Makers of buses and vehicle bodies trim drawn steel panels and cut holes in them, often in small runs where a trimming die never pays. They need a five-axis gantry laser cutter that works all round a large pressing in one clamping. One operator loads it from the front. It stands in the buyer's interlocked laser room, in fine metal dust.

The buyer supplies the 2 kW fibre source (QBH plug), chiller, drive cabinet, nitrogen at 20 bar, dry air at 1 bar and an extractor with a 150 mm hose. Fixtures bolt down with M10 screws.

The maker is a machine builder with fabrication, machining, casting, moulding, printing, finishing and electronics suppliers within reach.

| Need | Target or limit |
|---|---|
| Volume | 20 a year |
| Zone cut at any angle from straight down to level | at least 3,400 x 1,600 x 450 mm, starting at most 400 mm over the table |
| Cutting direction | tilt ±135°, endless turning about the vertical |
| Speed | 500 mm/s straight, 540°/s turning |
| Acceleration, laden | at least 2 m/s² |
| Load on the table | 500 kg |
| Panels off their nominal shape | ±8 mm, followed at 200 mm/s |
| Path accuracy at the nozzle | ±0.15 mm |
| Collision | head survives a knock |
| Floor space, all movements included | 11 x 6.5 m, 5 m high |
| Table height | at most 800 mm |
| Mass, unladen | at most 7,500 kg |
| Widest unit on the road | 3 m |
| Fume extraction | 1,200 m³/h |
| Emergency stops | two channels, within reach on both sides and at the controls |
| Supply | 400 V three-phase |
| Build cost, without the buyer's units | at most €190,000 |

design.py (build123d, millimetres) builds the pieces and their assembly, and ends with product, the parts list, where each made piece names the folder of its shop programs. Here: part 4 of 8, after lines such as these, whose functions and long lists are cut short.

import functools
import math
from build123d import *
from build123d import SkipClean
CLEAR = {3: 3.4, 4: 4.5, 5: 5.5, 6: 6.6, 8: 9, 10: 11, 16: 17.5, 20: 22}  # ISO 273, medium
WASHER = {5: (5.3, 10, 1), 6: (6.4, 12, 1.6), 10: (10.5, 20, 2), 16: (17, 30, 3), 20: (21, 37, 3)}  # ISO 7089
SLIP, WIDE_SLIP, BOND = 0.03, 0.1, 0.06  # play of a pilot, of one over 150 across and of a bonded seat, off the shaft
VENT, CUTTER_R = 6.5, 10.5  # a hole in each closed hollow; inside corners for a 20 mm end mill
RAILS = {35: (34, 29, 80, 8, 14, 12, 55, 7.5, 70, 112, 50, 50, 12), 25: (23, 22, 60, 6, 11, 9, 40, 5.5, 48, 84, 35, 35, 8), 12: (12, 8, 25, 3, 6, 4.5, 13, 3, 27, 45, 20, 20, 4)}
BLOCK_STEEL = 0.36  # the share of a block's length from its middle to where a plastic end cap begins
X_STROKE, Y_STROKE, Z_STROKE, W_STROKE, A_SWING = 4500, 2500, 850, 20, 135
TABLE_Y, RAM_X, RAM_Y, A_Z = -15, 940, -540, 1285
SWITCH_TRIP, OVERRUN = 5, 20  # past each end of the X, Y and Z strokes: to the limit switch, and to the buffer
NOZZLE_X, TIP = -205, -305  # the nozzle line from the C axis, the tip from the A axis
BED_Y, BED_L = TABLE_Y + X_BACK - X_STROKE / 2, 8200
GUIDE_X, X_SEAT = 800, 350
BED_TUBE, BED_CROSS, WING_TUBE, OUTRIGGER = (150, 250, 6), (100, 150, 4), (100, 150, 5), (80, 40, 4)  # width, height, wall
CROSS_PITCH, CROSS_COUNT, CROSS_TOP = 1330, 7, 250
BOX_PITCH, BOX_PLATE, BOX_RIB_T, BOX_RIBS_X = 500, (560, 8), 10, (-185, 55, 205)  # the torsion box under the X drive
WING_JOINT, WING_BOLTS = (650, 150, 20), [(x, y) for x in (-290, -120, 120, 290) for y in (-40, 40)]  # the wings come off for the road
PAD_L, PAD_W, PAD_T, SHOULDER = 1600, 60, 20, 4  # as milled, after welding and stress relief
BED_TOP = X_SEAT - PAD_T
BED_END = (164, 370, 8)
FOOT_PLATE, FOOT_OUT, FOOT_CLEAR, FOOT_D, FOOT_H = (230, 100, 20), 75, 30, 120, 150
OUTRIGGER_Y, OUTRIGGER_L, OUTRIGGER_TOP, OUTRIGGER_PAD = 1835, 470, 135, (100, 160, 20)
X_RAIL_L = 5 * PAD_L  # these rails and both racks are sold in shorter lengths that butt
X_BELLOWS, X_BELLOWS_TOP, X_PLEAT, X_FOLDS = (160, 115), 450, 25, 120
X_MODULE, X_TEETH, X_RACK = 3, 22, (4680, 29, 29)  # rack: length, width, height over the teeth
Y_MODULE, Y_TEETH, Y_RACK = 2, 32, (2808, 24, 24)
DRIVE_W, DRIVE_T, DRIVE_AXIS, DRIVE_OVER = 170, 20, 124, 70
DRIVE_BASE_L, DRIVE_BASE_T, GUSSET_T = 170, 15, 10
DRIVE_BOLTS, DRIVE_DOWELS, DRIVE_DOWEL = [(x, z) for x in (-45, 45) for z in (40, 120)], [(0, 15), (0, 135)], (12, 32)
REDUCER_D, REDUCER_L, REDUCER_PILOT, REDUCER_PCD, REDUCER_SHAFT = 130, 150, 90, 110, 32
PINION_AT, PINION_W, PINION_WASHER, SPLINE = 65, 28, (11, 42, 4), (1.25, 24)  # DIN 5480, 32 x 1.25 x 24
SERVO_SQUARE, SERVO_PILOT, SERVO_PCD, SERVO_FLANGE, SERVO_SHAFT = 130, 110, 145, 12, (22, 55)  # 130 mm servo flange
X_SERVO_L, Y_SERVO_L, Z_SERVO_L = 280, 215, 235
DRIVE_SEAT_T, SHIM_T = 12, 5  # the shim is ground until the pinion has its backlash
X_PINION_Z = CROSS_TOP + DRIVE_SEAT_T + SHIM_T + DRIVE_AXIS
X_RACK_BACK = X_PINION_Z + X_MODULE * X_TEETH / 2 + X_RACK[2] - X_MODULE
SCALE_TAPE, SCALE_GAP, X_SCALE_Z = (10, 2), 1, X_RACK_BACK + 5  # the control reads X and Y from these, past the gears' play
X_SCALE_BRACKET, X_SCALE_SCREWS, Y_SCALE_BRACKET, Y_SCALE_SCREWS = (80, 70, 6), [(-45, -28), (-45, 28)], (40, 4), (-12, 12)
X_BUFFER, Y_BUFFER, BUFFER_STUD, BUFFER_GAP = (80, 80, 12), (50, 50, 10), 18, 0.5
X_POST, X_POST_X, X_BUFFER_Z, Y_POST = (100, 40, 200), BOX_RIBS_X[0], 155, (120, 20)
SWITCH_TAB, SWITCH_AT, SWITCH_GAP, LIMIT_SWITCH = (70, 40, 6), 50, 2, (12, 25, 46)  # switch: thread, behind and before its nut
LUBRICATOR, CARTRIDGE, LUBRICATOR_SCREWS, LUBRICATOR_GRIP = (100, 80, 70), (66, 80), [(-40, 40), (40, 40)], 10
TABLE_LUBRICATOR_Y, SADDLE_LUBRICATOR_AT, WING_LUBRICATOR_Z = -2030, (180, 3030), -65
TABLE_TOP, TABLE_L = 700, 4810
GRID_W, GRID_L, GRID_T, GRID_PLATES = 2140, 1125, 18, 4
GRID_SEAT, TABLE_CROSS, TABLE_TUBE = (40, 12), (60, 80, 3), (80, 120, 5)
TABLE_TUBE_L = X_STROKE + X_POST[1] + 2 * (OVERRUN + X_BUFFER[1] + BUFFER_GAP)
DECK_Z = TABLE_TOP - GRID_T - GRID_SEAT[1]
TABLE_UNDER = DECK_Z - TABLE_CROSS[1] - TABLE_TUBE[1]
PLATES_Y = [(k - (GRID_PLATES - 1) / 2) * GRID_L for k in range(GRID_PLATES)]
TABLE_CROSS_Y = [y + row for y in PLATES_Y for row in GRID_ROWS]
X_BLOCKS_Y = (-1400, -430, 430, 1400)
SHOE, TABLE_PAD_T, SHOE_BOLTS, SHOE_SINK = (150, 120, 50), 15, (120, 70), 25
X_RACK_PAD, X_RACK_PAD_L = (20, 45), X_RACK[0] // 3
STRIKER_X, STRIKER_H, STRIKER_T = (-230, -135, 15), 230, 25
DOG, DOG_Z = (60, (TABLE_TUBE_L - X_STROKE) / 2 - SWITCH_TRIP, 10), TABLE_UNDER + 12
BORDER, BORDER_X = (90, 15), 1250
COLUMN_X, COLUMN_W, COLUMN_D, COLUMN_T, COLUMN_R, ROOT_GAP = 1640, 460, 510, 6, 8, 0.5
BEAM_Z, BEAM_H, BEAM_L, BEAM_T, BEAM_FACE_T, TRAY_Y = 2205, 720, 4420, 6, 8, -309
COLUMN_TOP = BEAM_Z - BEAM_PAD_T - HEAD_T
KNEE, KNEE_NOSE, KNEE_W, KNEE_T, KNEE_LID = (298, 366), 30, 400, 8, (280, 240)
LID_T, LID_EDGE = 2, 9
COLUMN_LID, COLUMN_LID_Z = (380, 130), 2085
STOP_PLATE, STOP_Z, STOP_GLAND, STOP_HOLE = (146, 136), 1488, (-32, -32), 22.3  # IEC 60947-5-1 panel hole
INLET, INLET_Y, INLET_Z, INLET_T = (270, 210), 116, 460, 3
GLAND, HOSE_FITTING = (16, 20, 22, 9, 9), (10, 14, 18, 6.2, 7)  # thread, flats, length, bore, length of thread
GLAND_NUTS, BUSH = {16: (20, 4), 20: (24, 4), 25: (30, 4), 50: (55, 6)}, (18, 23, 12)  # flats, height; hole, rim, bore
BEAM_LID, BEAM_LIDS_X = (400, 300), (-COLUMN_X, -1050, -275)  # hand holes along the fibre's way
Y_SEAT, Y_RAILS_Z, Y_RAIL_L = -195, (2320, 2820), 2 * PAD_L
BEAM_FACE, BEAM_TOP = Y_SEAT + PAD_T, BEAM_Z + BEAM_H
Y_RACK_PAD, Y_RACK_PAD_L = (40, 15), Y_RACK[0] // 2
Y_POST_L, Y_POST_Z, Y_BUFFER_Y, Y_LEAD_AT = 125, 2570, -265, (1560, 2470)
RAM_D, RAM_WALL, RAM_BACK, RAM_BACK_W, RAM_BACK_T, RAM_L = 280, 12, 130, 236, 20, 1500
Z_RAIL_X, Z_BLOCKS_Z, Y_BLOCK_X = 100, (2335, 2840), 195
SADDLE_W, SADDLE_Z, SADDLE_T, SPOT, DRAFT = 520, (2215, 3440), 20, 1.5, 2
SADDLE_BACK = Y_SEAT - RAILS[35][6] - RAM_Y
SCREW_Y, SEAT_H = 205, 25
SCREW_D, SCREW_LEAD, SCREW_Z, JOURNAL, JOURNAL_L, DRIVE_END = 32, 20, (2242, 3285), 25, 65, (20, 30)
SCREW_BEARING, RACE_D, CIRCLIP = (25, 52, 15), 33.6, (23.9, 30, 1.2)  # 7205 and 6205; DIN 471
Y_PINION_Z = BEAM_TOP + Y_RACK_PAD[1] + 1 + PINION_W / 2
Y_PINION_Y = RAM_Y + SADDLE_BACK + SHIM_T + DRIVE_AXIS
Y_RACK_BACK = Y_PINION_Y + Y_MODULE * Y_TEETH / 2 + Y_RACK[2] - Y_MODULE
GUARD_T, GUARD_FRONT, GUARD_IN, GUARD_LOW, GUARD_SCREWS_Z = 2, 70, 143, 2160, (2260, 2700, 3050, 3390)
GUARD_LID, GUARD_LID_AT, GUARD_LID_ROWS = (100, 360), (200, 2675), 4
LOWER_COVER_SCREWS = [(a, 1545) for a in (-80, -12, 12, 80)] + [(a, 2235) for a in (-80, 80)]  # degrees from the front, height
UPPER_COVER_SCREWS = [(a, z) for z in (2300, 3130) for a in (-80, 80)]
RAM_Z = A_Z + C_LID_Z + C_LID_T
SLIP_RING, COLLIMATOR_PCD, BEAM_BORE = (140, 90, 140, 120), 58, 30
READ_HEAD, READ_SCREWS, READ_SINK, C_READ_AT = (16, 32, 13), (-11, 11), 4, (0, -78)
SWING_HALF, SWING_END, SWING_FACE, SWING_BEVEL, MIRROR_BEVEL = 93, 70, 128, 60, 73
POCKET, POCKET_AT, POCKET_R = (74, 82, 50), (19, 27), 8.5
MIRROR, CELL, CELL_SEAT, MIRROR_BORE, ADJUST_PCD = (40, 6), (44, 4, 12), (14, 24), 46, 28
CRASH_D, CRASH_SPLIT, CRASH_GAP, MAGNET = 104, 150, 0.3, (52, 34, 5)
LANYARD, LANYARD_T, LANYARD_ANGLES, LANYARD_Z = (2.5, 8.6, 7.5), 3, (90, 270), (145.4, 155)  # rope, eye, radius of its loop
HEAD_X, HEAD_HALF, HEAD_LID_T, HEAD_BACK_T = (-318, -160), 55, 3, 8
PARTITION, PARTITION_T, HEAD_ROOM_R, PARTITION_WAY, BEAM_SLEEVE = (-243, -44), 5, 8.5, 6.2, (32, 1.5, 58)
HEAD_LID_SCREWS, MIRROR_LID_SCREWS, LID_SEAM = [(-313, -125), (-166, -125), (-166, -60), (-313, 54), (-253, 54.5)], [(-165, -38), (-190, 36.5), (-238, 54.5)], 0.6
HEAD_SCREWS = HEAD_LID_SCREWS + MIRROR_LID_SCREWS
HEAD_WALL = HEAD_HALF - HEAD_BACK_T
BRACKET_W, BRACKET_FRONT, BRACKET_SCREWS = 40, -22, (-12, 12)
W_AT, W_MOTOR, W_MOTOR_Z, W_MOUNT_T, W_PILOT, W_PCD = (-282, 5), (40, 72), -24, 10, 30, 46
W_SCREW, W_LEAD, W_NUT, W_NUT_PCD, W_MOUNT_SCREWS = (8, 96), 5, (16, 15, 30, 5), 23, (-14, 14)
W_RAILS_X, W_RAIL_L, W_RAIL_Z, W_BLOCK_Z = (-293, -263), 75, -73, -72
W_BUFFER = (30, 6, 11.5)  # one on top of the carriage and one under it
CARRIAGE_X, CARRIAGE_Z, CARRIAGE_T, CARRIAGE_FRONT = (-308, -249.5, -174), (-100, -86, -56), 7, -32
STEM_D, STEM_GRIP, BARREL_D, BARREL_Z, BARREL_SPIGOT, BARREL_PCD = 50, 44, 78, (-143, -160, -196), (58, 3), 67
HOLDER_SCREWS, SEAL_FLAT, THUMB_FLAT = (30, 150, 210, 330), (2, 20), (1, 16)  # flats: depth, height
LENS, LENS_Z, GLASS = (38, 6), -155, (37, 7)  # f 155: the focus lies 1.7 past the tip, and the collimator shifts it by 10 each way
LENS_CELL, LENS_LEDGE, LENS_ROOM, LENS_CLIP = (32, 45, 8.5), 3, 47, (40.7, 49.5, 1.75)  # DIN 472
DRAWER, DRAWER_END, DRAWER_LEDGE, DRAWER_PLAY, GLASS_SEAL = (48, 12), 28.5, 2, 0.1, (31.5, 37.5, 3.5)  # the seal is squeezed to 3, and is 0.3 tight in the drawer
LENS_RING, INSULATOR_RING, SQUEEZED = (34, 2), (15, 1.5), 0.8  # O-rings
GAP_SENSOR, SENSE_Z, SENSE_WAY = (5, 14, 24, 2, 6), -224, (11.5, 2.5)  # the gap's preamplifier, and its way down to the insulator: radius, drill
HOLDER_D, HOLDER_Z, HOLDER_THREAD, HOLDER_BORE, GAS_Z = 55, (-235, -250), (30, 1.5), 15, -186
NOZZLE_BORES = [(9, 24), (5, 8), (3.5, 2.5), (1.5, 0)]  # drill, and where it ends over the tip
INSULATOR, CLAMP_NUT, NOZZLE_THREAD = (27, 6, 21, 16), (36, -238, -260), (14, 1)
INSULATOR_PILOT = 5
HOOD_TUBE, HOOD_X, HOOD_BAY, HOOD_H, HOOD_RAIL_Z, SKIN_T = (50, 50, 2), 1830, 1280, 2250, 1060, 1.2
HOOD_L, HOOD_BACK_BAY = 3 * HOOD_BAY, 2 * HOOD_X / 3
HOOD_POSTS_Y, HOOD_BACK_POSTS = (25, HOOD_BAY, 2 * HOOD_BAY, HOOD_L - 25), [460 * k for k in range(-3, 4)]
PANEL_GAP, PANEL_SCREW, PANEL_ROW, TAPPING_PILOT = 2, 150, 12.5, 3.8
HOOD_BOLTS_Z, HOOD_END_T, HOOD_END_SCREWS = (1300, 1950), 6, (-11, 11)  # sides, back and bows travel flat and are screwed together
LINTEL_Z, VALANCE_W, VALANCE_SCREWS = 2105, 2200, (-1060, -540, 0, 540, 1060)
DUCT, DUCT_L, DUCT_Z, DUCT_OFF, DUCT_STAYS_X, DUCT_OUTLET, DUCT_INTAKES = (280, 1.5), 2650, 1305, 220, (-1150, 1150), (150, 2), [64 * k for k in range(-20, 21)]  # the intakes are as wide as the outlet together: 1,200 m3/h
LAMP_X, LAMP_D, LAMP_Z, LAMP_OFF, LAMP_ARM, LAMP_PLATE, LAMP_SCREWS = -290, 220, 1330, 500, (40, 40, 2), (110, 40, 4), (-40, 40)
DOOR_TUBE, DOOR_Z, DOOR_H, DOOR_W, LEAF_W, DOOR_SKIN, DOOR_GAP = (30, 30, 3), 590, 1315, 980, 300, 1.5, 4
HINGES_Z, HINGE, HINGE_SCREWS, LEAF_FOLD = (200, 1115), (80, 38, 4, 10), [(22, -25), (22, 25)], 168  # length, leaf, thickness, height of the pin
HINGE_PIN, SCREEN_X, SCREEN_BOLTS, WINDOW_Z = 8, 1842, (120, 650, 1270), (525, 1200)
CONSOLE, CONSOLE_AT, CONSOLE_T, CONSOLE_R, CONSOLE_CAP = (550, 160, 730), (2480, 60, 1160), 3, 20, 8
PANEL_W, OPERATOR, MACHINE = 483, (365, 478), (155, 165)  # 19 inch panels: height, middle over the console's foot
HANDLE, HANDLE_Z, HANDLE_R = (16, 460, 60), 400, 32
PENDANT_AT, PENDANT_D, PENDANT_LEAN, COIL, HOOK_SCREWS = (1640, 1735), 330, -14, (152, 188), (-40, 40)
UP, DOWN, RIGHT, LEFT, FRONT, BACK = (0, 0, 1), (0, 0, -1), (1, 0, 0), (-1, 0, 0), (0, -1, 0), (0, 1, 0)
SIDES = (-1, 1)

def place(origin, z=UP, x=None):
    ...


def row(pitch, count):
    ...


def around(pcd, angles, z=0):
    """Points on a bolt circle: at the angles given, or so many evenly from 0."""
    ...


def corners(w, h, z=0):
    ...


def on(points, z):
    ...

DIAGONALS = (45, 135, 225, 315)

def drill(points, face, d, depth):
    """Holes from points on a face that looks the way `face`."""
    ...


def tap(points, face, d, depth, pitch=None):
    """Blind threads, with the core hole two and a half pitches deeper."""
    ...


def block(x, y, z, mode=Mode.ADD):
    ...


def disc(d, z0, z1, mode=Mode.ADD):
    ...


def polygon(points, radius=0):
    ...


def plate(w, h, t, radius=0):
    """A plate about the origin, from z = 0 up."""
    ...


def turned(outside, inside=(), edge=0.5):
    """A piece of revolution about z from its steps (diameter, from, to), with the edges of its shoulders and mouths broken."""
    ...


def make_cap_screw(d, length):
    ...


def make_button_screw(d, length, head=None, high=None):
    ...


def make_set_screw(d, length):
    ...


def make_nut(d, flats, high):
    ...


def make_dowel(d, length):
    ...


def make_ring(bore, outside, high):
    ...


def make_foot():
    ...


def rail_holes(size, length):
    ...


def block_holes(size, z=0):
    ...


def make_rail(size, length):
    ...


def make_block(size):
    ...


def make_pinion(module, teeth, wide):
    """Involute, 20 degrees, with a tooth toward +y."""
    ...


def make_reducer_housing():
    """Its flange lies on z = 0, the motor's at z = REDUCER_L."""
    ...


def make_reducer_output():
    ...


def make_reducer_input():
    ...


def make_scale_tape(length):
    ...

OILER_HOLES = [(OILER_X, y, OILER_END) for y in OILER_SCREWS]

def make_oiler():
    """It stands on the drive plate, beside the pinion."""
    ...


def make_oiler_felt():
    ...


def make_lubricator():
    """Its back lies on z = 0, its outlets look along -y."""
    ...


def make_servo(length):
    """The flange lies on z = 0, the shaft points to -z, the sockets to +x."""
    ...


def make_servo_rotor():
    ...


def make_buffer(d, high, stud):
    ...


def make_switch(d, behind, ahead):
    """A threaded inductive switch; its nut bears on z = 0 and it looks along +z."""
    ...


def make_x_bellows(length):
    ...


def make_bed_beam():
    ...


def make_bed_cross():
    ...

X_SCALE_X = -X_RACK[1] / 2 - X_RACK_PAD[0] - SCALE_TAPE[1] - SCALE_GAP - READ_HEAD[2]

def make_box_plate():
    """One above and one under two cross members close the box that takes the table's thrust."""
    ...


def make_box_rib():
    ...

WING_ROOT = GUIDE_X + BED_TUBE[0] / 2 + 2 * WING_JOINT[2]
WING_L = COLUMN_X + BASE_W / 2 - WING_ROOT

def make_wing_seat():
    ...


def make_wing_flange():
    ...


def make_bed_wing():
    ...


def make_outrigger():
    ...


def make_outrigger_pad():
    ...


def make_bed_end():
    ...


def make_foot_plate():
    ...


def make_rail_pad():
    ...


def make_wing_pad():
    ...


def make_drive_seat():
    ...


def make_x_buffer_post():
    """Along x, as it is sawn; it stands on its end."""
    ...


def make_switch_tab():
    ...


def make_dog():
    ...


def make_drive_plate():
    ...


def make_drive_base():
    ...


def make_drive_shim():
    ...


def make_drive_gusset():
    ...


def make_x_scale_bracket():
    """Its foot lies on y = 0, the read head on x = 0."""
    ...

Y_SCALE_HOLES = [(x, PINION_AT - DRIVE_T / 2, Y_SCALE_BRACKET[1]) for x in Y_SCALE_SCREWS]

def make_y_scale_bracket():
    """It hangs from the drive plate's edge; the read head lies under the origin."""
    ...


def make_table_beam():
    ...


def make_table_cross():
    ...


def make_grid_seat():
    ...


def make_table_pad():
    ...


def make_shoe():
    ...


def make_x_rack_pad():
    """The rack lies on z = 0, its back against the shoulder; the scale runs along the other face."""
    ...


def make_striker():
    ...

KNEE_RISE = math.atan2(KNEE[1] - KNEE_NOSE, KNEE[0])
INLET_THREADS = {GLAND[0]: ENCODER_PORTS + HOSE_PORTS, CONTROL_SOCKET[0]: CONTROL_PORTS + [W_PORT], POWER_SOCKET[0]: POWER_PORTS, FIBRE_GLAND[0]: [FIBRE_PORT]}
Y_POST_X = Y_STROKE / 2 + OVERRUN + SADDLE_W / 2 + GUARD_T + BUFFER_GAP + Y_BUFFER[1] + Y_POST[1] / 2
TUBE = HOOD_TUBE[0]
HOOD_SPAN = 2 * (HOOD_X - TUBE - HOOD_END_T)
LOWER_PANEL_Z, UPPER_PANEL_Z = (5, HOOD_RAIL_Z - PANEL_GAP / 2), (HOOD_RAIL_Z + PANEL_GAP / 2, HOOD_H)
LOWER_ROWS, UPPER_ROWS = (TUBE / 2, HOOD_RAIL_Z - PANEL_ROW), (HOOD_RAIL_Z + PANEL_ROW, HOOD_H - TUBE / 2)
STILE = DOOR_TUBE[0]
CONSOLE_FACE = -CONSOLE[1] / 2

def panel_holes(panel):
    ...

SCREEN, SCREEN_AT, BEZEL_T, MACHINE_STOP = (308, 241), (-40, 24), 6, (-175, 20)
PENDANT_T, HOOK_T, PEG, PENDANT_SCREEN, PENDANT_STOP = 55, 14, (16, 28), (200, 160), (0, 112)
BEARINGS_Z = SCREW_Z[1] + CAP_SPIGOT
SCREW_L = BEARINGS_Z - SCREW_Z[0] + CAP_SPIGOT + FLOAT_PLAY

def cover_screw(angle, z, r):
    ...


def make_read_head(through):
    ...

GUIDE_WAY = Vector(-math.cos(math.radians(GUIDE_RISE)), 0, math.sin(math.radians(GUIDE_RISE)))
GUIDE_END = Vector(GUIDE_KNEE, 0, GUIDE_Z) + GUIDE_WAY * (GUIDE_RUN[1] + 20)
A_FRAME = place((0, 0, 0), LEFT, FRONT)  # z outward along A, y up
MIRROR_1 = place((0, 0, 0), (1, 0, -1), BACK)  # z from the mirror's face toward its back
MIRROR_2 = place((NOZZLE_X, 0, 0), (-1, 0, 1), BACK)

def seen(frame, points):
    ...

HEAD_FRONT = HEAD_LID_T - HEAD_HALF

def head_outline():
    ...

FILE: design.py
def make_head_lid(mirror=False):
    """The two lids meet on the partition, so that the W drive is greased with the mirror's room shut."""
    x, z = (at - (PARTITION_T + (-LID_SEAM if mirror else LID_SEAM)) / 2 for at in PARTITION)
    with BuildPart() as lid:
        extrude(head_outline(), amount=HEAD_LID_T, dir=UP)
        block((x, 0), (z, 100), (0, HEAD_LID_T), Mode.INTERSECT if mirror else Mode.SUBTRACT)
        drill(on(MIRROR_LID_SCREWS if mirror else HEAD_LID_SCREWS, HEAD_LID_T), UP, CLEAR[3], HEAD_LID_T)
    return lid.part


BRACKET_HOLES = [(p.X, p.Z) for p in seen(MIRROR_2, [(0, y, sum(CELL_SEAT) / 2) for y in BRACKET_SCREWS])]
W_MOUNT_HOLES = [(W_AT[0] + x, W_MOTOR_Z - W_MOUNT_T / 2) for x in W_MOUNT_SCREWS]
W_RAIL_HOLES = [(x, W_RAIL_Z + z) for x in W_RAILS_X for z in rail_holes(12, W_RAIL_L)]
W_BLOCK_HOLES = [(x + v, W_BLOCK_Z + u) for x in W_RAILS_X for u, v, _ in block_holes(12)]


def make_head_back():
    """It carries the W slide and the second mirror on its face z = 0."""
    with BuildPart() as back:
        extrude(head_outline(), amount=HEAD_BACK_T, dir=DOWN)
        drill(on(HEAD_SCREWS, 0), UP, CLEAR[3], HEAD_BACK_T)
        drill(on(BRACKET_HOLES + W_MOUNT_HOLES, 0), UP, CLEAR[4], HEAD_BACK_T)
        drill(on(W_RAIL_HOLES, 0), UP, 3, HEAD_BACK_T)
    return back.part


def make_mirror_bracket():
    """z from the second mirror's face, x toward the head's back."""
    with BuildPart() as bracket:
        block((BRACKET_FRONT, HEAD_WALL), (-BRACKET_W / 2, BRACKET_W / 2), CELL_SEAT)
        drill([(0, 0, CELL_SEAT[1])], UP, CLEAR[4], CELL_SEAT[1] - CELL_SEAT[0])
        drill(around(ADJUST_PCD, 3, CELL_SEAT[1]), UP, 4, CELL_SEAT[1] - CELL_SEAT[0])
        tap([(HEAD_WALL, y, sum(CELL_SEAT) / 2) for y in BRACKET_SCREWS], RIGHT, 4, 10)
    return bracket.part


def make_w_mount():
    """z up, with 0 at the motor's flange."""
    half, back = W_MOTOR[0] / 2 + 2, HEAD_WALL - W_AT[1]
    with BuildPart() as mount:
        block((-half, half), (-half, back), (-W_MOUNT_T, 0))
        disc(W_PILOT, -W_MOUNT_T, 0, Mode.SUBTRACT)
        drill(around(W_PCD, DIAGONALS), UP, CLEAR[3], W_MOUNT_T)
        tap([(x, back, -W_MOUNT_T / 2) for x in W_MOUNT_SCREWS], BACK, 4, 10)
    return mount.part


def make_w_servo():
    side, long = W_MOTOR
    with BuildPart() as case:
        plate(side, side, long - 20, 3)
        disc(side - 4, long - 20, long)
        disc(W_PILOT - SLIP, -2.5, 0)
        disc(W_SCREW[0] + 0.2, -2.5, 8, Mode.SUBTRACT)
        disc(20.4, 8, 38, Mode.SUBTRACT)
        drill(around(W_PCD, DIAGONALS), DOWN, 3, 8)
    return case.part


def make_w_screw():
    with BuildPart() as screw:
        turned([(W_SCREW[0], -W_SCREW[1], 8.1), (20, 8.1, 37.9)], edge=0.4)
    return screw.part


def make_w_nut():
    d, long, flange, t = W_NUT
    with BuildPart() as nut:
        turned([(flange, -t, 0), (d - SLIP, 0, long)], [(W_SCREW[0] + 0.1, -t, long)], edge=0.3)
        drill(around(W_NUT_PCD, DIAGONALS), UP, CLEAR[3], t)
    return nut.part


def make_w_buffer():
    with BuildPart() as pad:
        plate(*W_BUFFER)
    return pad.part


def make_w_carriage():
    (left, knee, right), (low, arm, top) = CARRIAGE_X, CARRIAGE_Z
    back = HEAD_WALL - RAILS[12][6]
    with BuildPart() as carriage:
        with BuildSketch(Plane.XY.offset(low)) as outline:
            Polygon((left, back), (left, -15), (knee - 10, -15), (knee + 7, CARRIAGE_FRONT), (right, CARRIAGE_FRONT), (right, back), align=None)
            fillet(outline.vertices().group_by(Axis.X)[-1], 8)
            fillet(outline.vertices().filter_by(lambda v: abs(v.X - knee + 10) < 0.1), CUTTER_R)
        extrude(amount=arm - low)
        block((left, knee), (back - CARRIAGE_T, back), (arm, top))
        drill([(x, back, z) for x, z in W_BLOCK_HOLES], BACK, CLEAR[3], CARRIAGE_T)
        drill([(*W_AT, arm)], UP, W_NUT[0], arm - low)
        drill([(W_AT[0] + x, W_AT[1] + y, arm) for x, y, _ in around(W_NUT_PCD, DIAGONALS)], UP, 3, arm - low)
        drill([(NOZZLE_X, 0, arm)], UP, STEM_GRIP, arm - low)
        drill([(NOZZLE_X, CARRIAGE_FRONT, (arm + low) / 2)], FRONT, 6, 11)
    return carriage.part


# ---- on the nozzle's line
BARREL_FOOT = BARREL_Z[1] - BARREL_SPIGOT[1]
CELL_Z, GLASS_Z, DRAWER_Z = LENS_Z - LENS_LEDGE, BARREL_FOOT - DRAWER_LEDGE - GLASS[1], BARREL_FOOT - DRAWER[1]
OPTICS_SEAT, CENTRING_Z, THUMB_Z = LENS_Z + LENS[1] + SQUEEZED * LENS_RING[1], LENS_Z + LENS[1] / 2, DRAWER_Z + DRAWER[1] / 2
INSULATOR_RING_SEAT, CLIP_GROOVE = HOLDER_Z[1] + SQUEEZED * INSULATOR_RING[1], (CELL_Z - LENS_CLIP[2], CELL_Z + 0.1)


def make_lens_tube():
    with BuildPart() as tube:
        turned([(BARREL_SPIGOT[0] - SLIP, BARREL_FOOT, BARREL_Z[1]), (BARREL_D, BARREL_Z[1], BARREL_Z[0]), (STEM_D, BARREL_Z[0], CARRIAGE_Z[0]), (STEM_GRIP - SLIP, CARRIAGE_Z[0], CARRIAGE_Z[1])],
               [(LENS_ROOM, BARREL_FOOT, OPTICS_SEAT), (LENS[0] - 4, OPTICS_SEAT, CARRIAGE_Z[1])])
        disc(LENS_CLIP[1], *CLIP_GROOVE, Mode.SUBTRACT)
        drill(around(BARREL_PCD, HOLDER_SCREWS, BARREL_Z[1]), DOWN, 4, BARREL_Z[0] - BARREL_Z[1])
        for x, y, z in around(BARREL_D, 4, CENTRING_Z):
            drill([(x, y, z)], (x, y, 0), 4, (BARREL_D - LENS_CELL[1]) / 2)
    return tube.part


def make_lens_spacer():
    """The lens's cell. It lies on a circlip, and four screws shift it until the light is centred in the nozzle."""
    bore, d, high = LENS_CELL
    with BuildPart() as spacer:
        turned([(d, 0, high)], [(bore, 0, LENS_LEDGE), (LENS[0] + 0.1, LENS_LEDGE, high)], edge=0.3)
    return spacer.part


def drawer_outline(play=0):
    with BuildSketch() as outline:
        with Locations((0, DRAWER_END - BARREL_D)):
            SlotOverall(2 * BARREL_D, DRAWER[0] + 2 * play, rotation=90)
    return outline.sketch


def make_glass_drawer():
    """It slides out at the front with the cover glass and its seal. The gas's 1.9 kN go through it into the lens tube, past the lens."""
    low = DRAWER_Z + 2 * DRAWER_PLAY
    with BuildPart() as drawer:
        extrude(Pos(0, 0, low) * drawer_outline(), amount=BARREL_Z[1] - 2 * DRAWER_PLAY - low, dir=UP)
        disc(BARREL_D, low, BARREL_Z[1], Mode.INTERSECT)
        disc(BARREL_SPIGOT[0] + 1, BARREL_FOOT, BARREL_Z[1], Mode.SUBTRACT)
        disc(GLASS[0] + 0.2, low, BARREL_FOOT - DRAWER_LEDGE, Mode.SUBTRACT)
        disc(LENS_CELL[0], low, BARREL_FOOT, Mode.SUBTRACT)
        drill([(0, DRAWER_END, THUMB_Z)], BACK, 4, DRAWER_END - LENS_CELL[0] / 2)
    return drawer.part


def make_glass_seal():
    """It keeps the glass in the drawer, and its chamfers lead it into the holder's slot."""
    bore, d, high = GLASS_SEAL
    with BuildPart() as seal:
        turned([(d, 0, high)], [(bore, 0, high)], edge=0.8)
    return seal.part


def make_thumb_screw():
    """DIN 464, M4 x 16."""
    with BuildPart() as screw:
        turned([(4, -16, 0), (8, 0, 6), (16, 6, 9.5)], edge=0.4)
    return screw.part


GAS_FACE, SENSE_FACE, THUMB_FACE = SEAL_FLAT[0] - BARREL_D / 2, SEAL_FLAT[0] - HOLDER_D / 2, BARREL_D / 2 - THUMB_FLAT[0]


def turned_holder():
    groove = INSULATOR_RING[0] + 2.4 * INSULATOR_RING[1]
    throat, floor = SENSE_Z + 7, BARREL_FOOT - 0.3  # the lens tube rests on its flange
    with BuildPart() as holder:
        turned([(HOLDER_THREAD[0], HOLDER_Z[1], HOLDER_Z[0] - 4), (HOLDER_THREAD[0] - 2.4, HOLDER_Z[0] - 4, HOLDER_Z[0]), (HOLDER_D, HOLDER_Z[0], BARREL_Z[2]), (BARREL_D, BARREL_Z[2], BARREL_Z[1])],
               [(groove, HOLDER_Z[1], INSULATOR_RING_SEAT), (HOLDER_BORE, INSULATOR_RING_SEAT, throat), (BEAM_BORE, throat, floor), (BARREL_SPIGOT[0], floor, BARREL_Z[1])], edge=0.3)
    return holder.part


def make_nozzle_holder():
    with BuildPart() as holder:
        add(turned_holder())
        extrude(Pos(0, 0, DRAWER_Z) * drawer_outline(DRAWER_PLAY), amount=BARREL_Z[1] - DRAWER_Z, dir=UP, mode=Mode.SUBTRACT)
        across = (-BARREL_D / 2, BARREL_D / 2)
        block((-BARREL_D, GAS_FACE), across, (BARREL_Z[2], GAS_Z + SEAL_FLAT[1] / 2), Mode.SUBTRACT)  # the fitting's ring seals on this flat
        block((-BARREL_D, SENSE_FACE), across, (HOLDER_Z[0], SENSE_Z + SEAL_FLAT[1] / 2), Mode.SUBTRACT)
        block(across, (THUMB_FACE, BARREL_D), (THUMB_Z - THUMB_FLAT[1] / 2, BARREL_Z[1]), Mode.SUBTRACT)
        drill(around(BARREL_PCD, HOLDER_SCREWS, BARREL_Z[1]), UP, CLEAR[4], BARREL_Z[1] - BARREL_Z[2])
        drill([(0, THUMB_FACE, THUMB_Z)], BACK, CLEAR[5], THUMB_FACE - DRAWER_END + 1)
        tap([(GAS_FACE, 0, GAS_Z)], LEFT, HOSE_FITTING[0], 10, pitch=1)
        drill([(GAS_FACE, 0, GAS_Z)], LEFT, 6, -GAS_FACE - 10)
        tap([(SENSE_FACE, 0, SENSE_Z)], LEFT, GAP_SENSOR[0], 8)
        drill([(SENSE_FACE, 0, SENSE_Z)], LEFT, 3, -SENSE_FACE - SENSE_WAY[0] + 1.5)
        drill([(-SENSE_WAY[0], 0, HOLDER_Z[1])], DOWN, SENSE_WAY[1], SENSE_Z + 2 - HOLDER_Z[1])  # outside the gas seal
    return holder.part


def make_insulator():
    d, rim, neck, long = INSULATOR
    with BuildPart() as ring:
        turned([(neck, -long, -rim), (d, -rim, 0), (HOLDER_BORE - SLIP, 0, INSULATOR_PILOT)], [(NOZZLE_THREAD[0], -long, -long + 9), (12, -long + 9, INSULATOR_PILOT)], edge=0.3)
    return ring.part


def make_clamp_nut():
    d, top, low = CLAMP_NUT
    lip = HOLDER_Z[1] - INSULATOR[1]
    with BuildPart() as nut:
        turned([(d, low, top)], [(INSULATOR[2] + 0.5, low, lip), (HOLDER_THREAD[0] + 0.6, lip, HOLDER_Z[1]), (HOLDER_THREAD[0], HOLDER_Z[1], top)])
    return nut.part


def make_nozzle():
    long, point = HOLDER_Z[1] - INSULATOR[3] - TIP, math.tan(math.radians(20))
    with BuildPart() as nozzle:
        skin = [(2.5, 0), (9, long - 12), (10, long - 8), (10, long), (5.9, long), (5.9, long + 2), (NOZZLE_THREAD[0] / 2, long + 2), (NOZZLE_THREAD[0] / 2, long + 7.3), (NOZZLE_THREAD[0] / 2 - 0.7, long + 8)]
        radii = [d / 2 for d, _ in NOZZLE_BORES]
        bores = [p for (d, z), small in zip(NOZZLE_BORES[:-1], radii[1:]) for p in ((d / 2, z), (small, z - (d / 2 - small) * point))]
        revolve(Plane.XZ * polygon(skin + [(radii[0], long + 8)] + bores + [(radii[-1], 0)]), Axis.Z)
    return nozzle.part


# ================================================================ where the pieces stand
def upright(origin, face):
    """A place whose z looks the way `face` and whose y points up."""
    return place(origin, face, Vector(UP).cross(Vector(face)))


def spots(points, face=UP):
    return [place(p, face) for p in points]


def within(frames, places):
    return [frame * at for frame in frames for at in places]


def up(*heights):
    return [Pos(0, 0, z) for z in heights]


FLIP = Rot(180, 0, 0)
CROSS_Y = [BED_Y + y for y in row(CROSS_PITCH, CROSS_COUNT)]
BOX_Z = CROSS_TOP - BOX_PLATE[1] - BED_CROSS[1] / 2
CROSSES = [Pos(0, y, CROSS_TOP - BED_CROSS[1] / 2) for y in CROSS_Y if y != BED_Y] + [Pos(0, BED_Y + y, BOX_Z) for y in row(BOX_PITCH, 2)]
BED_SIDE, BED_UNDER, WING_UNDER = GUIDE_X + BED_TUBE[0] / 2, BED_TOP - BED_TUBE[1], CROSS_TOP - WING_TUBE[1]
WINGS_Y = (WING_TUBE[0] / 2, COLUMN_D - WING_TUBE[0] / 2)
WING_SEATS = [upright((s * BED_SIDE, COLUMN_D / 2, CROSS_TOP - WING_TUBE[1] / 2), (s, 0, 0)) for s in SIDES]

FOOT_PLATES = [place((s * (x + FOOT_CLEAR - FOOT_OUT), y, z - FOOT_PLATE[2]), UP, (s, 0, 0)) for x, z, ys in ((BED_SIDE, BED_UNDER, CROSS_Y), (WING_ROOT + WING_L, WING_UNDER, WINGS_Y)) for s in SIDES for y in ys]
OUTRIGGER_PADS = [Pos(s * (BED_SIDE + OUTRIGGER_L - OUTRIGGER_PAD[0] / 2), BED_Y + k * OUTRIGGER_Y + OUTRIGGER_PAD[1] / 4, OUTRIGGER_TOP) for s in SIDES for k in SIDES]
FOOT_HOLES = within(FOOT_PLATES, [Pos(FOOT_OUT, 0, 0)]) + within(OUTRIGGER_PADS, [Pos(0, OUTRIGGER_PAD[1] / 4, 0)])
X_RAILS = [place((s * GUIDE_X, BED_Y, X_SEAT), UP, BACK) for s in SIDES]
Y_RAILS = [place((0, Y_SEAT, z), FRONT, RIGHT) for z in Y_RAILS_Z]
X_POST_AT = place((X_POST_X, BED_Y, CROSS_TOP), LEFT, UP)
Y_POSTS = [upright((s * Y_POST_X, BEAM_FACE, Y_POST_Z), LEFT) for s in SIDES]
Y_SWITCH_X, SWITCH_REACH = Y_STROKE / 2 + SWITCH_TRIP + Y_BLOCK_X + round(BLOCK_STEEL * RAILS[35][9]), LIMIT_SWITCH[2] + SWITCH_GAP
# The X switch looks up at the table's two dogs, the Y switches down at the steel of the saddle's lower blocks, the Z switches at the nut's bracket: nothing runs into them.
TABS = [Pos(X_POST_X + X_POST[0] / 2, BED_Y, DOG_Z - SWITCH_REACH)] + [place((s * Y_SWITCH_X, BEAM_FACE, Y_RAILS_Z[0] + RAILS[35][8] / 2 + SWITCH_REACH), DOWN, FRONT) for s in SIDES]
SWITCHES = within(TABS, [Pos(SWITCH_AT, 0, 0)])

DRIVES = [upright((PINION_AT, BED_Y, X_PINION_Z), RIGHT), Pos(RAM_X, Y_PINION_Y, Y_PINION_Z + PINION_AT)]
DRIVE_BASE = place((0, -DRIVE_AXIS, DRIVE_BASE_L / 2 - DRIVE_T), BACK, LEFT)
DRIVE_SCREWS = spots([(x, DRIVE_BASE_T - DRIVE_AXIS, z) for x, z in DRIVE_BOLTS], BACK)
PINION_END = -PINION_AT - PINION_W / 2 - PINION_WASHER[2]
SCALE_HEADS = [place((X_SCALE_X, BED_Y, X_SCALE_Z), RIGHT, UP), DRIVES[1] * place((0, DRIVE_OVER, -PINION_AT), FRONT, UP)]
Y_SCALE_AT = DRIVES[1] * upright((0, DRIVE_OVER, -PINION_AT), BACK)

TABLE = Pos(0, TABLE_Y, 0)
SHOES = [Pos(s * GUIDE_X, TABLE_Y + y, X_SEAT + RAILS[35][6]) for s in SIDES for y in X_BLOCKS_Y]
X_RACK_AT = place((-X_RACK[1] / 2, TABLE_Y, X_RACK_BACK), RIGHT, FRONT)
Y_RACK_AT = place((0, Y_RACK_BACK, BEAM_TOP + Y_RACK_PAD[1]), UP, LEFT)
GRIDS = [Pos(0, TABLE_Y + y, TABLE_TOP - GRID_T) for y in PLATES_Y]
TABLE_ENDS = [TABLE * Rot(0, 0, a) for a in (180, 0)]
BORDER_HOLES = [(s * BORDER_X, TABLE_Y + y) for s in SIDES for y in TABLE_CROSS_Y]
SHOE_REACH = X_BLOCKS_Y[-1] + SHOE[1] / 2

COLUMNS = [Pos(s * COLUMN_X, COLUMN_D / 2, 0) for s in SIDES]
HEADS = [COLUMNS[0] * Pos(0, 0, COLUMN_TOP) * Rot(0, 0, 180), COLUMNS[1] * Pos(0, 0, COLUMN_TOP)]
KNEE_SLOPE = place((-COLUMN_W / 2 - KNEE[0] / 2, 0, -(KNEE[1] + KNEE_NOSE) / 2), (-math.sin(KNEE_RISE), 0, -math.cos(KNEE_RISE)), (-math.cos(KNEE_RISE), 0, math.sin(KNEE_RISE)))
COLUMN_LIDS, STOP_PLATES = ([upright((s * COLUMN_X, 0, z), FRONT) for s in SIDES] for z in (COLUMN_LID_Z, STOP_Z))
INLET_AT = place((-COLUMN_X - COLUMN_W / 2, COLUMN_D / 2 + INLET_Y, INLET_Z), LEFT, UP)
BEAM_MIDDLE = BEAM_Z + BEAM_H / 2
BEAM_LIDS = [upright((x, COLUMN_D, BEAM_MIDDLE), BACK) for x in BEAM_LIDS_X]

SADDLE = upright((RAM_X, RAM_Y + SADDLE_BACK, SADDLE_Z[0]), FRONT)
RAM, SCREW = Pos(RAM_X, RAM_Y, 0), Pos(RAM_X, RAM_Y + SCREW_Y, 0)
Z_RAILS = [place((RAM_X + s * Z_RAIL_X, RAM_Y + RAM_BACK, RAM_Z + RAM_L / 2), BACK, UP) for s in SIDES]
SCREW_ENDS = [SCREW * place((0, 0, SCREW_Z[0]), DOWN, LEFT), SCREW * Pos(0, 0, SCREW_Z[1])]
SERVOS = [DRIVES[0] * place((0, 0, REDUCER_L), UP, FRONT), DRIVES[1] * place((0, 0, REDUCER_L), UP, BACK), SCREW * place((0, 0, SADDLE_Z[1]), UP, BACK)]
SADDLE_SIDE = SADDLE_W / 2 + GUARD_T
SADDLE_LIDS = [RAM * upright((s * GUARD_LID_AT[0], GUARD_FRONT, GUARD_LID_AT[1]), FRONT) for s in SIDES]
LUBRICATORS = [TABLE * place((GUIDE_X + TABLE_TUBE[0] / 2, TABLE_LUBRICATOR_Y, TABLE_UNDER + TABLE_TUBE[1] / 2), RIGHT, UP),
               RAM * upright((SADDLE_LUBRICATOR_AT[0], SADDLE_BACK, SADDLE_LUBRICATOR_AT[1]), BACK), WING_SEATS[0] * Pos(0, WING_LUBRICATOR_Z, 2 * WING_JOINT[2])]
COVER_SCREWS = LOWER_COVER_SCREWS + UPPER_COVER_SCREWS
FLOAT_BEARING_Z = BEARINGS_Z - SCREW_L - SCREW_BEARING[2]
FIXED_BEARINGS_Z, SPACER_Z = (BEARINGS_Z, BEARINGS_Z + SCREW_BEARING[2]), BEARINGS_Z + 2 * SCREW_BEARING[2]

WRIST = Pos(RAM_X, RAM_Y, A_Z)
A_UNIT, NOZZLE_LINE, W_DRIVE = WRIST * A_FRAME, WRIST * Pos(NOZZLE_X, 0, 0), WRIST * Pos(*W_AT, 0)
MIRRORS = [WRIST * MIRROR_1, WRIST * MIRROR_2]
BOARD_AT = WRIST * upright((POCKET_AT[0], POCKET[2] - SWING_HALF, POCKET_AT[1]), FRONT)
HEAD_BACK_AT, HEAD_LID_AT = (WRIST * upright((0, y, 0), FRONT) for y in (HEAD_WALL, HEAD_FRONT))
W_RAILS = [WRIST * place((x, HEAD_WALL, W_RAIL_Z), FRONT, UP) for x in W_RAILS_X]
W_BUFFERS = [WRIST * place((W_AT[0], HEAD_WALL - RAILS[12][6] - CARRIAGE_T / 2, z), way, RIGHT) for z, way in zip(CARRIAGE_Z[::2], (DOWN, UP))]
GUIDE_CUFF_AT = WRIST * place(GUIDE_END, GUIDE_WAY)
LANYARDS = [A_UNIT * cover_screw(a, LANYARD_Z[0], CRASH_D / 2) for a in LANYARD_ANGLES]

HOOD_BACK, HOOD_SIDE = COLUMN_D + HOOD_L, HOOD_X - TUBE / 2
HOOD_BOLTS = spots([(s * HOOD_SIDE, COLUMN_D + HOOD_TUBE[2], z) for s in SIDES for z in HOOD_BOLTS_Z], BACK)
RAIL_HEIGHTS = (TUBE / 2, HOOD_RAIL_Z, HOOD_H - TUBE / 2)
SIDE_POSTS = [(s * HOOD_SIDE, COLUMN_D + y) for s in SIDES for y in HOOD_POSTS_Y]
HOOD_ENDS = [upright((s * HOOD_SPAN / 2, COLUMN_D + y, z), (s, 0, 0)) for y, z in [(y, RAIL_HEIGHTS[2]) for y in HOOD_POSTS_Y[:3]] + [(HOOD_POSTS_Y[3], z) for z in RAIL_HEIGHTS] for s in SIDES]
SIDE_BAYS = [upright((s * HOOD_X, COLUMN_D + HOOD_L / 2 + y, 0), (s, 0, 0)) for s in SIDES for y in row(HOOD_BAY, 3)]
BACK_BAYS = [upright((x, HOOD_BACK, 0), BACK) for x in row(HOOD_BACK_BAY, 3)]
ROOFS = [Pos(0, COLUMN_D + HOOD_L / 2 + y, HOOD_H) for y in row(HOOD_BAY, 3)]
LOWER, UPPER = [Pos(0, LOWER_PANEL_Z[0], 0)], [Pos(0, UPPER_PANEL_Z[0], 0)]
VALANCE_AT, DUCT_Y = upright((0, COLUMN_D, LINTEL_Z), FRONT), HOOD_BACK - DUCT_OFF
LAMP_AT = place((LAMP_X, HOOD_BACK - LAMP_OFF, HOOD_RAIL_Z + LAMP_ARM[1] / 2), UP, FRONT)

PIN_OVER = DOOR_SKIN + HINGE[3]
LEFT_PIN, RIGHT_PIN = (-COLUMN_X - COLUMN_W / 2 - HINGE[3], 0, DOOR_Z), (SCREEN_X + STILE / 2 + PIN_OVER, -LEAF_W - DOOR_GAP, DOOR_Z)
DOOR = upright(LEFT_PIN, LEFT) * Pos(DOOR_GAP, 0, -PIN_OVER)
SIDE_SCREEN = upright(RIGHT_PIN, RIGHT) * Pos(DOOR_GAP, 0, -PIN_OVER)
LEAF = Location(RIGHT_PIN, (0, 0, LEAF_FOLD)) * place((0, 0, DOOR_H), RIGHT, FRONT) * Pos(DOOR_GAP, 0, -PIN_OVER)
HINGES = [Pos(-DOOR_GAP, z, DOOR_SKIN) for z in HINGES_Z]
FIXED_LEAVES, MOVING_LEAVES = within([DOOR], within(HINGES, [Rot(0, 0, 180)])) + within([SIDE_SCREEN], HINGES), within([DOOR, LEAF], HINGES)
DESK = Pos(*CONSOLE_AT)
PANELS = [DESK * upright((0, CONSOLE_FACE, panel[1]), FRONT) for panel in (OPERATOR, MACHINE)]
PANEL_HOLES = [at * Pos(*hole) for at, panel in zip(PANELS, (OPERATOR, MACHINE)) for hole in panel_holes(panel)]
HANDLES = [DESK * place((s * CONSOLE[0] / 2, 0, HANDLE_Z), (s, 0, 0), UP) for s in SIDES] + [DESK * place((0, -CONSOLE[1] / 4, 0), DOWN, RIGHT)]
STOPS = within(STOP_PLATES, up(LID_T)) + [PANELS[1] * Pos(*MACHINE_STOP, BEZEL_T)]
HOOK = upright((PENDANT_AT[0], 0, PENDANT_AT[1]), FRONT)
PENDANT = HOOK * Location((0, 0, HOOK_T), (0, 0, PENDANT_LEAN))


def stile_at(x):
    return place((x, DOOR_H / 2, -STILE / 2), UP, BACK)


def door_rails(width, middle):
    return [Pos(width / 2, y, -STILE / 2) for y in (STILE / 2, middle, DOOR_H - STILE / 2)]


def post_at(xy, z):
    return place((*xy, z), LEFT, UP)


def rail_screws(rails, size, length):
    return within(rails, spots([(x, 0, RAILS[size][1] - RAILS[size][5]) for x in rail_holes(size, length)]))


def wall_screws(bays, bay):
    return within(bays, spots([(s * (bay / 2 - PANEL_SCREW), z, SKIN_T) for s in SIDES for z in LOWER_ROWS + UPPER_ROWS]))


def outside_inlet(ports):
    return within([INLET_AT], spots(on(ports, INLET_T)))


COPIES, STANDARD = {}, {}


def put(name, piece, places):
    COPIES[name] = [at * piece for at in places]
    return COPIES[name]


def standard(name, sold_as, piece, places):
    STANDARD[name] = {"bought": sold_as}
    return put(name, piece, places)


def cap(name, d, length, places):
    return standard(name, f"ISO4762 M{d}x{length}", make_cap_screw(d, length), places)


def button(name, d, length, places):
    return standard(name, f"ISO7380 M{d}x{length}", make_button_screw(d, length), places)


def grub(name, d, length, places):
    return standard(name, f"ISO4026 M{d}x{length}", make_set_screw(d, length), places)


def washer(name, d, places):
    return standard(name, f"ISO7089 M{d}", make_ring(*WASHER[d]), places)


def dowel(name, d, length, places):
    return standard(name, f"ISO2338 {d}x{length}", make_dowel(d, length), places)


def inlet_nuts(name, d):
    return put(name, make_nut(d, *GLAND_NUTS[d]), within([INLET_AT], spots(on(INLET_THREADS[d], 0), DOWN)))


if __name__ == "__main__":
    assembly = Compound(children=[
        # bed
        *put("Bed beam", make_bed_beam(), [place((s * GUIDE_X, BED_Y + k * BED_L / 4, BED_TOP - BED_TUBE[1] / 2), UP, BACK) for s in SIDES for k in SIDES]),  # Bed beam
        *put("Bed cross member", make_bed_cross(), CROSSES),  # Bed cross member
        *put("Box plate", make_box_plate(), [Pos(0, BED_Y, BOX_Z + (s * (BED_CROSS[1] + BOX_PLATE[1]) - BOX_PLATE[1]) / 2) for s in SIDES]),  # Box plate
        *put("Box rib", make_box_rib(), [upright((x, BED_Y, BOX_Z), RIGHT) for x in BOX_RIBS_X]),  # Box rib
        *put("Wing seat", make_wing_seat(), WING_SEATS),  # Wing seat
        *put("Wing flange", make_wing_flange(), within(WING_SEATS, up(WING_JOINT[2]))),  # Wing flange
        *washer("Wing washer", 16, within(WING_SEATS, spots(on(WING_BOLTS, 2 * WING_JOINT[2])))),  # Wing washer
        *cap("Wing bolt", 16, 40, within(WING_SEATS, spots(on(WING_BOLTS, 2 * WING_JOINT[2] + WASHER[16][2])))),  # Wing bolt
        *put("Bed wing", make_bed_wing(), [Pos(s * (WING_ROOT + WING_L / 2), y, CROSS_TOP - WING_TUBE[1] / 2) for s in SIDES for y in WINGS_Y]),  # Bed wing
        *put("Wing pad", make_wing_pad(), within(COLUMNS, up(CROSS_TOP))),  # Wing pad
        *put("Outrigger", make_outrigger(), [Pos(s * (BED_SIDE + OUTRIGGER_L / 2), BED_Y + k * OUTRIGGER_Y, OUTRIGGER_TOP - OUTRIGGER[1] / 2) for s in SIDES for k in SIDES]),  # Outrigger
        *put("Outrigger pad", make_outrigger_pad(), OUTRIGGER_PADS),  # Outrigger pad
        *put("Foot plate", make_foot_plate(), FOOT_PLATES),  # Foot plate
        *put("Bed end plate", make_bed_end(), [upright((s * GUIDE_X, BED_Y + k * BED_L / 2, X_BELLOWS_TOP - BED_END[1] / 2), (0, k, 0)) for s in SIDES for k in SIDES]),  # Bed end plate
        *put("Rail pad", make_rail_pad(), within(X_RAILS, [Pos(x, 0, -PAD_T) for x in row(PAD_L, 5)]) + within(Y_RAILS, [Pos(x, 0, -PAD_T) for x in row(PAD_L, 2)])),  # Rail pad
        *put("Drive seat", make_drive_seat(), [DRIVES[0] * DRIVE_BASE * Pos(0, 0, -DRIVE_SEAT_T - SHIM_T)]),  # Drive seat
        *put("X buffer post", make_x_buffer_post(), [X_POST_AT]),  # X buffer post
        *put("Switch tab", make_switch_tab(), TABS),  # Switch tab
        *put("Levelling foot", make_foot(), [Pos(at.position.X, at.position.Y, 0) for at in FOOT_HOLES]),  # Levelling foot
        *standard("Foot locknut", "ISO4032 M20", make_nut(20, 30, 18), within(FOOT_HOLES, [FLIP])),  # Foot locknut
        *put("X rail", make_rail(35, X_RAIL_L), X_RAILS),  # X rail
        *cap("X rail screw", 8, 30, rail_screws(X_RAILS, 35, X_RAIL_L)),  # X rail screw
        *put("X block", make_block(35), [place((s * GUIDE_X, TABLE_Y + y, X_SEAT), UP, BACK) for s in SIDES for y in X_BLOCKS_Y]),  # X block
        *put("X buffer", make_buffer(*X_BUFFER), [place((X_POST_X, BED_Y + s * X_POST[1] / 2, CROSS_TOP + X_BUFFER_Z), (0, s, 0)) for s in SIDES]),  # X buffer
        *put("Buffer", make_buffer(*Y_BUFFER), [post * place((BEAM_FACE - Y_BUFFER_Y, 0, s * Y_POST[1] / 2), (0, 0, s)) for s, post in zip(SIDES, Y_POSTS)]),  # Buffer
        *put("Limit switch", make_switch(*LIMIT_SWITCH), SWITCHES),  # Limit switch
        *put("X front bellows", make_x_bellows(TABLE_Y - SHOE_REACH - BED_Y + BED_L / 2), [upright((s * GUIDE_X, BED_Y - BED_L / 2, X_BELLOWS_TOP), BACK) for s in SIDES]),  # X front bellows
        *put("X rear bellows", make_x_bellows(BED_Y + BED_L / 2 - TABLE_Y - SHOE_REACH), [upright((s * GUIDE_X, TABLE_Y + SHOE_REACH, X_BELLOWS_TOP), BACK) for s in SIDES]),  # X rear bellows
        # rack drives, X and Y
        *put("Drive base", make_drive_base(), within(DRIVES, [DRIVE_BASE])),  # Drive base
        *put("Drive plate", make_drive_plate(), DRIVES),  # Drive plate
        *put("Drive gusset", make_drive_gusset(), within(DRIVES, [place((s * (DRIVE_W / 2 - GUSSET_T), DRIVE_BASE_T - DRIVE_AXIS, 0), LEFT, UP) for s in SIDES])),  # Drive gusset
        *put("Drive shim", make_drive_shim(), within(DRIVES, [DRIVE_BASE * Pos(0, 0, -SHIM_T)])),  # Drive shim
        *dowel("Drive dowel", *DRIVE_DOWEL, within(DRIVES, spots([(x, DRIVE_BASE_T - DRIVE_AXIS - DRIVE_DOWEL[1], z) for x, z in DRIVE_DOWELS], BACK))),  # Drive dowel
        *cap("X drive screw", 10, 30, within(DRIVES[:1], DRIVE_SCREWS)),  # X drive screw
        *cap("Y drive screw", 10, 35, within(DRIVES[1:], DRIVE_SCREWS)),  # Y drive screw
        *put("Reducer housing", make_reducer_housing(), DRIVES),  # Reducer housing
        *put("Reducer output", make_reducer_output(), DRIVES),  # Reducer output
        *put("Reducer input", make_reducer_input(), DRIVES),  # Reducer input
        *cap("Reducer screw", 8, 35, within(DRIVES, spots(around(REDUCER_PCD, DIAGONALS, -DRIVE_T), DOWN))),  # Reducer screw
        *put("X pinion", make_pinion(X_MODULE, X_TEETH, PINION_W), within(DRIVES[:1], up(-PINION_AT))),  # X pinion
        *put("Y pinion", make_pinion(Y_MODULE, Y_TEETH, PINION_W), within(DRIVES[1:], up(-PINION_AT))),  # Y pinion
        *put("Pinion washer", make_ring(*PINION_WASHER), within(DRIVES, up(PINION_END))),  # Pinion washer
        *cap("Pinion screw, thread lock", 10, 25, within(DRIVES, [Pos(0, 0, PINION_END) * FLIP])),  # Pinion screw, thread lock
        *put("X servo", make_servo(X_SERVO_L), SERVOS[:1]),  # X servo
        *put("X servo rotor", make_servo_rotor(), SERVOS[:1]),  # X servo rotor
        *put("Y servo", make_servo(Y_SERVO_L), SERVOS[1:2]),  # Y servo
        *put("Y servo rotor", make_servo_rotor(), SERVOS[1:2]),  # Y servo rotor
        *cap("Servo screw", 8, 30, within(SERVOS, spots(around(SERVO_PCD, DIAGONALS, SERVO_FLANGE)))),  # Servo screw
        *put("X scale tape", make_scale_tape(X_RACK[0]), [upright((-X_RACK[1] / 2 - X_RACK_PAD[0], TABLE_Y, X_SCALE_Z), LEFT)]),  # X scale tape
        *put("Y scale tape", make_scale_tape(Y_RACK[0]), [upright((0, Y_RACK_BACK, Y_PINION_Z), BACK)]),  # Y scale tape
        *put("Scale head", make_read_head(False), SCALE_HEADS),  # Scale head
        *cap("Scale head screw", 3, 12, [at * place((0, y, -t), DOWN) for at, t in zip(SCALE_HEADS, (X_SCALE_BRACKET[2], Y_SCALE_BRACKET[1])) for y in READ_SCREWS]),  # Scale head screw
        *put("X scale bracket", make_x_scale_bracket(), [upright((X_SCALE_X, BED_Y + X_SCALE_BRACKET[0] / 2, CROSS_TOP), FRONT)]),  # X scale bracket
        *cap("X scale screw", 8, 16, spots([(X_SCALE_X + x, BED_Y + y, CROSS_TOP + X_SCALE_BRACKET[2]) for x, y in X_SCALE_SCREWS])),  # X scale screw
        *put("Y scale bracket", make_y_scale_bracket(), [Y_SCALE_AT]),  # Y scale bracket
        *cap("Y scale screw", 5, 12, within([Y_SCALE_AT], spots(Y_SCALE_HOLES))),  # Y scale screw
        *put("Pinion oiler", make_oiler(), DRIVES),  # Pinion oiler
        *put("Oiler felt", make_oiler_felt(), DRIVES),  # Oiler felt
        *cap("Oiler screw", 5, 70, within(DRIVES, spots(OILER_HOLES, DOWN))),  # Oiler screw
        *put("Lubricator", make_lubricator(), LUBRICATORS),  # Lubricator
        *cap("Lubricator screw", 5, 20, within(LUBRICATORS, spots(on(LUBRICATOR_SCREWS, LUBRICATOR_GRIP)))),  # Lubricator screw
        # table
        *put("Shoe", make_shoe(), SHOES),  # Shoe
        *cap("Shoe screw", 8, 35, within(SHOES, spots(block_holes(35, SHOE[2] - SHOE_SINK)))),  # Shoe screw
        *put("Table pad", make_table_pad(), within(SHOES, up(SHOE[2]))),  # Table pad
        *washer("Table washer", 10, within(SHOES, spots(corners(*SHOE_BOLTS, SHOE[2] + TABLE_PAD_T)))),  # Table washer
        *cap("Table screw", 10, 35, within(SHOES, spots(corners(*SHOE_BOLTS, SHOE[2] + TABLE_PAD_T + WASHER[10][2])))),  # Table screw
        *put("Table beam", make_table_beam(), [place((x, TABLE_Y, TABLE_UNDER + TABLE_TUBE[1] / 2), UP, BACK) for x in row(GUIDE_X, 3)]),  # Table beam
        *put("Table cross member", make_table_cross(), [Pos(0, TABLE_Y + y, DECK_Z - TABLE_CROSS[1] / 2) for y in TABLE_CROSS_Y]),  # Table cross member
        *put("Grid seat", make_grid_seat(), [Pos(0, TABLE_Y + y, DECK_Z) for y in TABLE_CROSS_Y]),  # Grid seat
        *put("Striker", make_striker(), [upright((0, TABLE_Y + s * (TABLE_TUBE_L + STRIKER_T) / 2, TABLE_UNDER + TABLE_TUBE[1]), FRONT) for s in SIDES]),  # Striker
        *put("Dog", make_dog(), [Pos(-(TABLE_TUBE[0] + DOG[0]) / 2, TABLE_Y + s * (TABLE_TUBE_L - DOG[1]) / 2, DOG_Z) for s in SIDES]),  # Dog
        *put("X rack pad", make_x_rack_pad(), [upright((-X_RACK[1] / 2, TABLE_Y + y, TABLE_UNDER), RIGHT) for y in row(X_RACK_PAD_L, 3)]),  # X rack pad
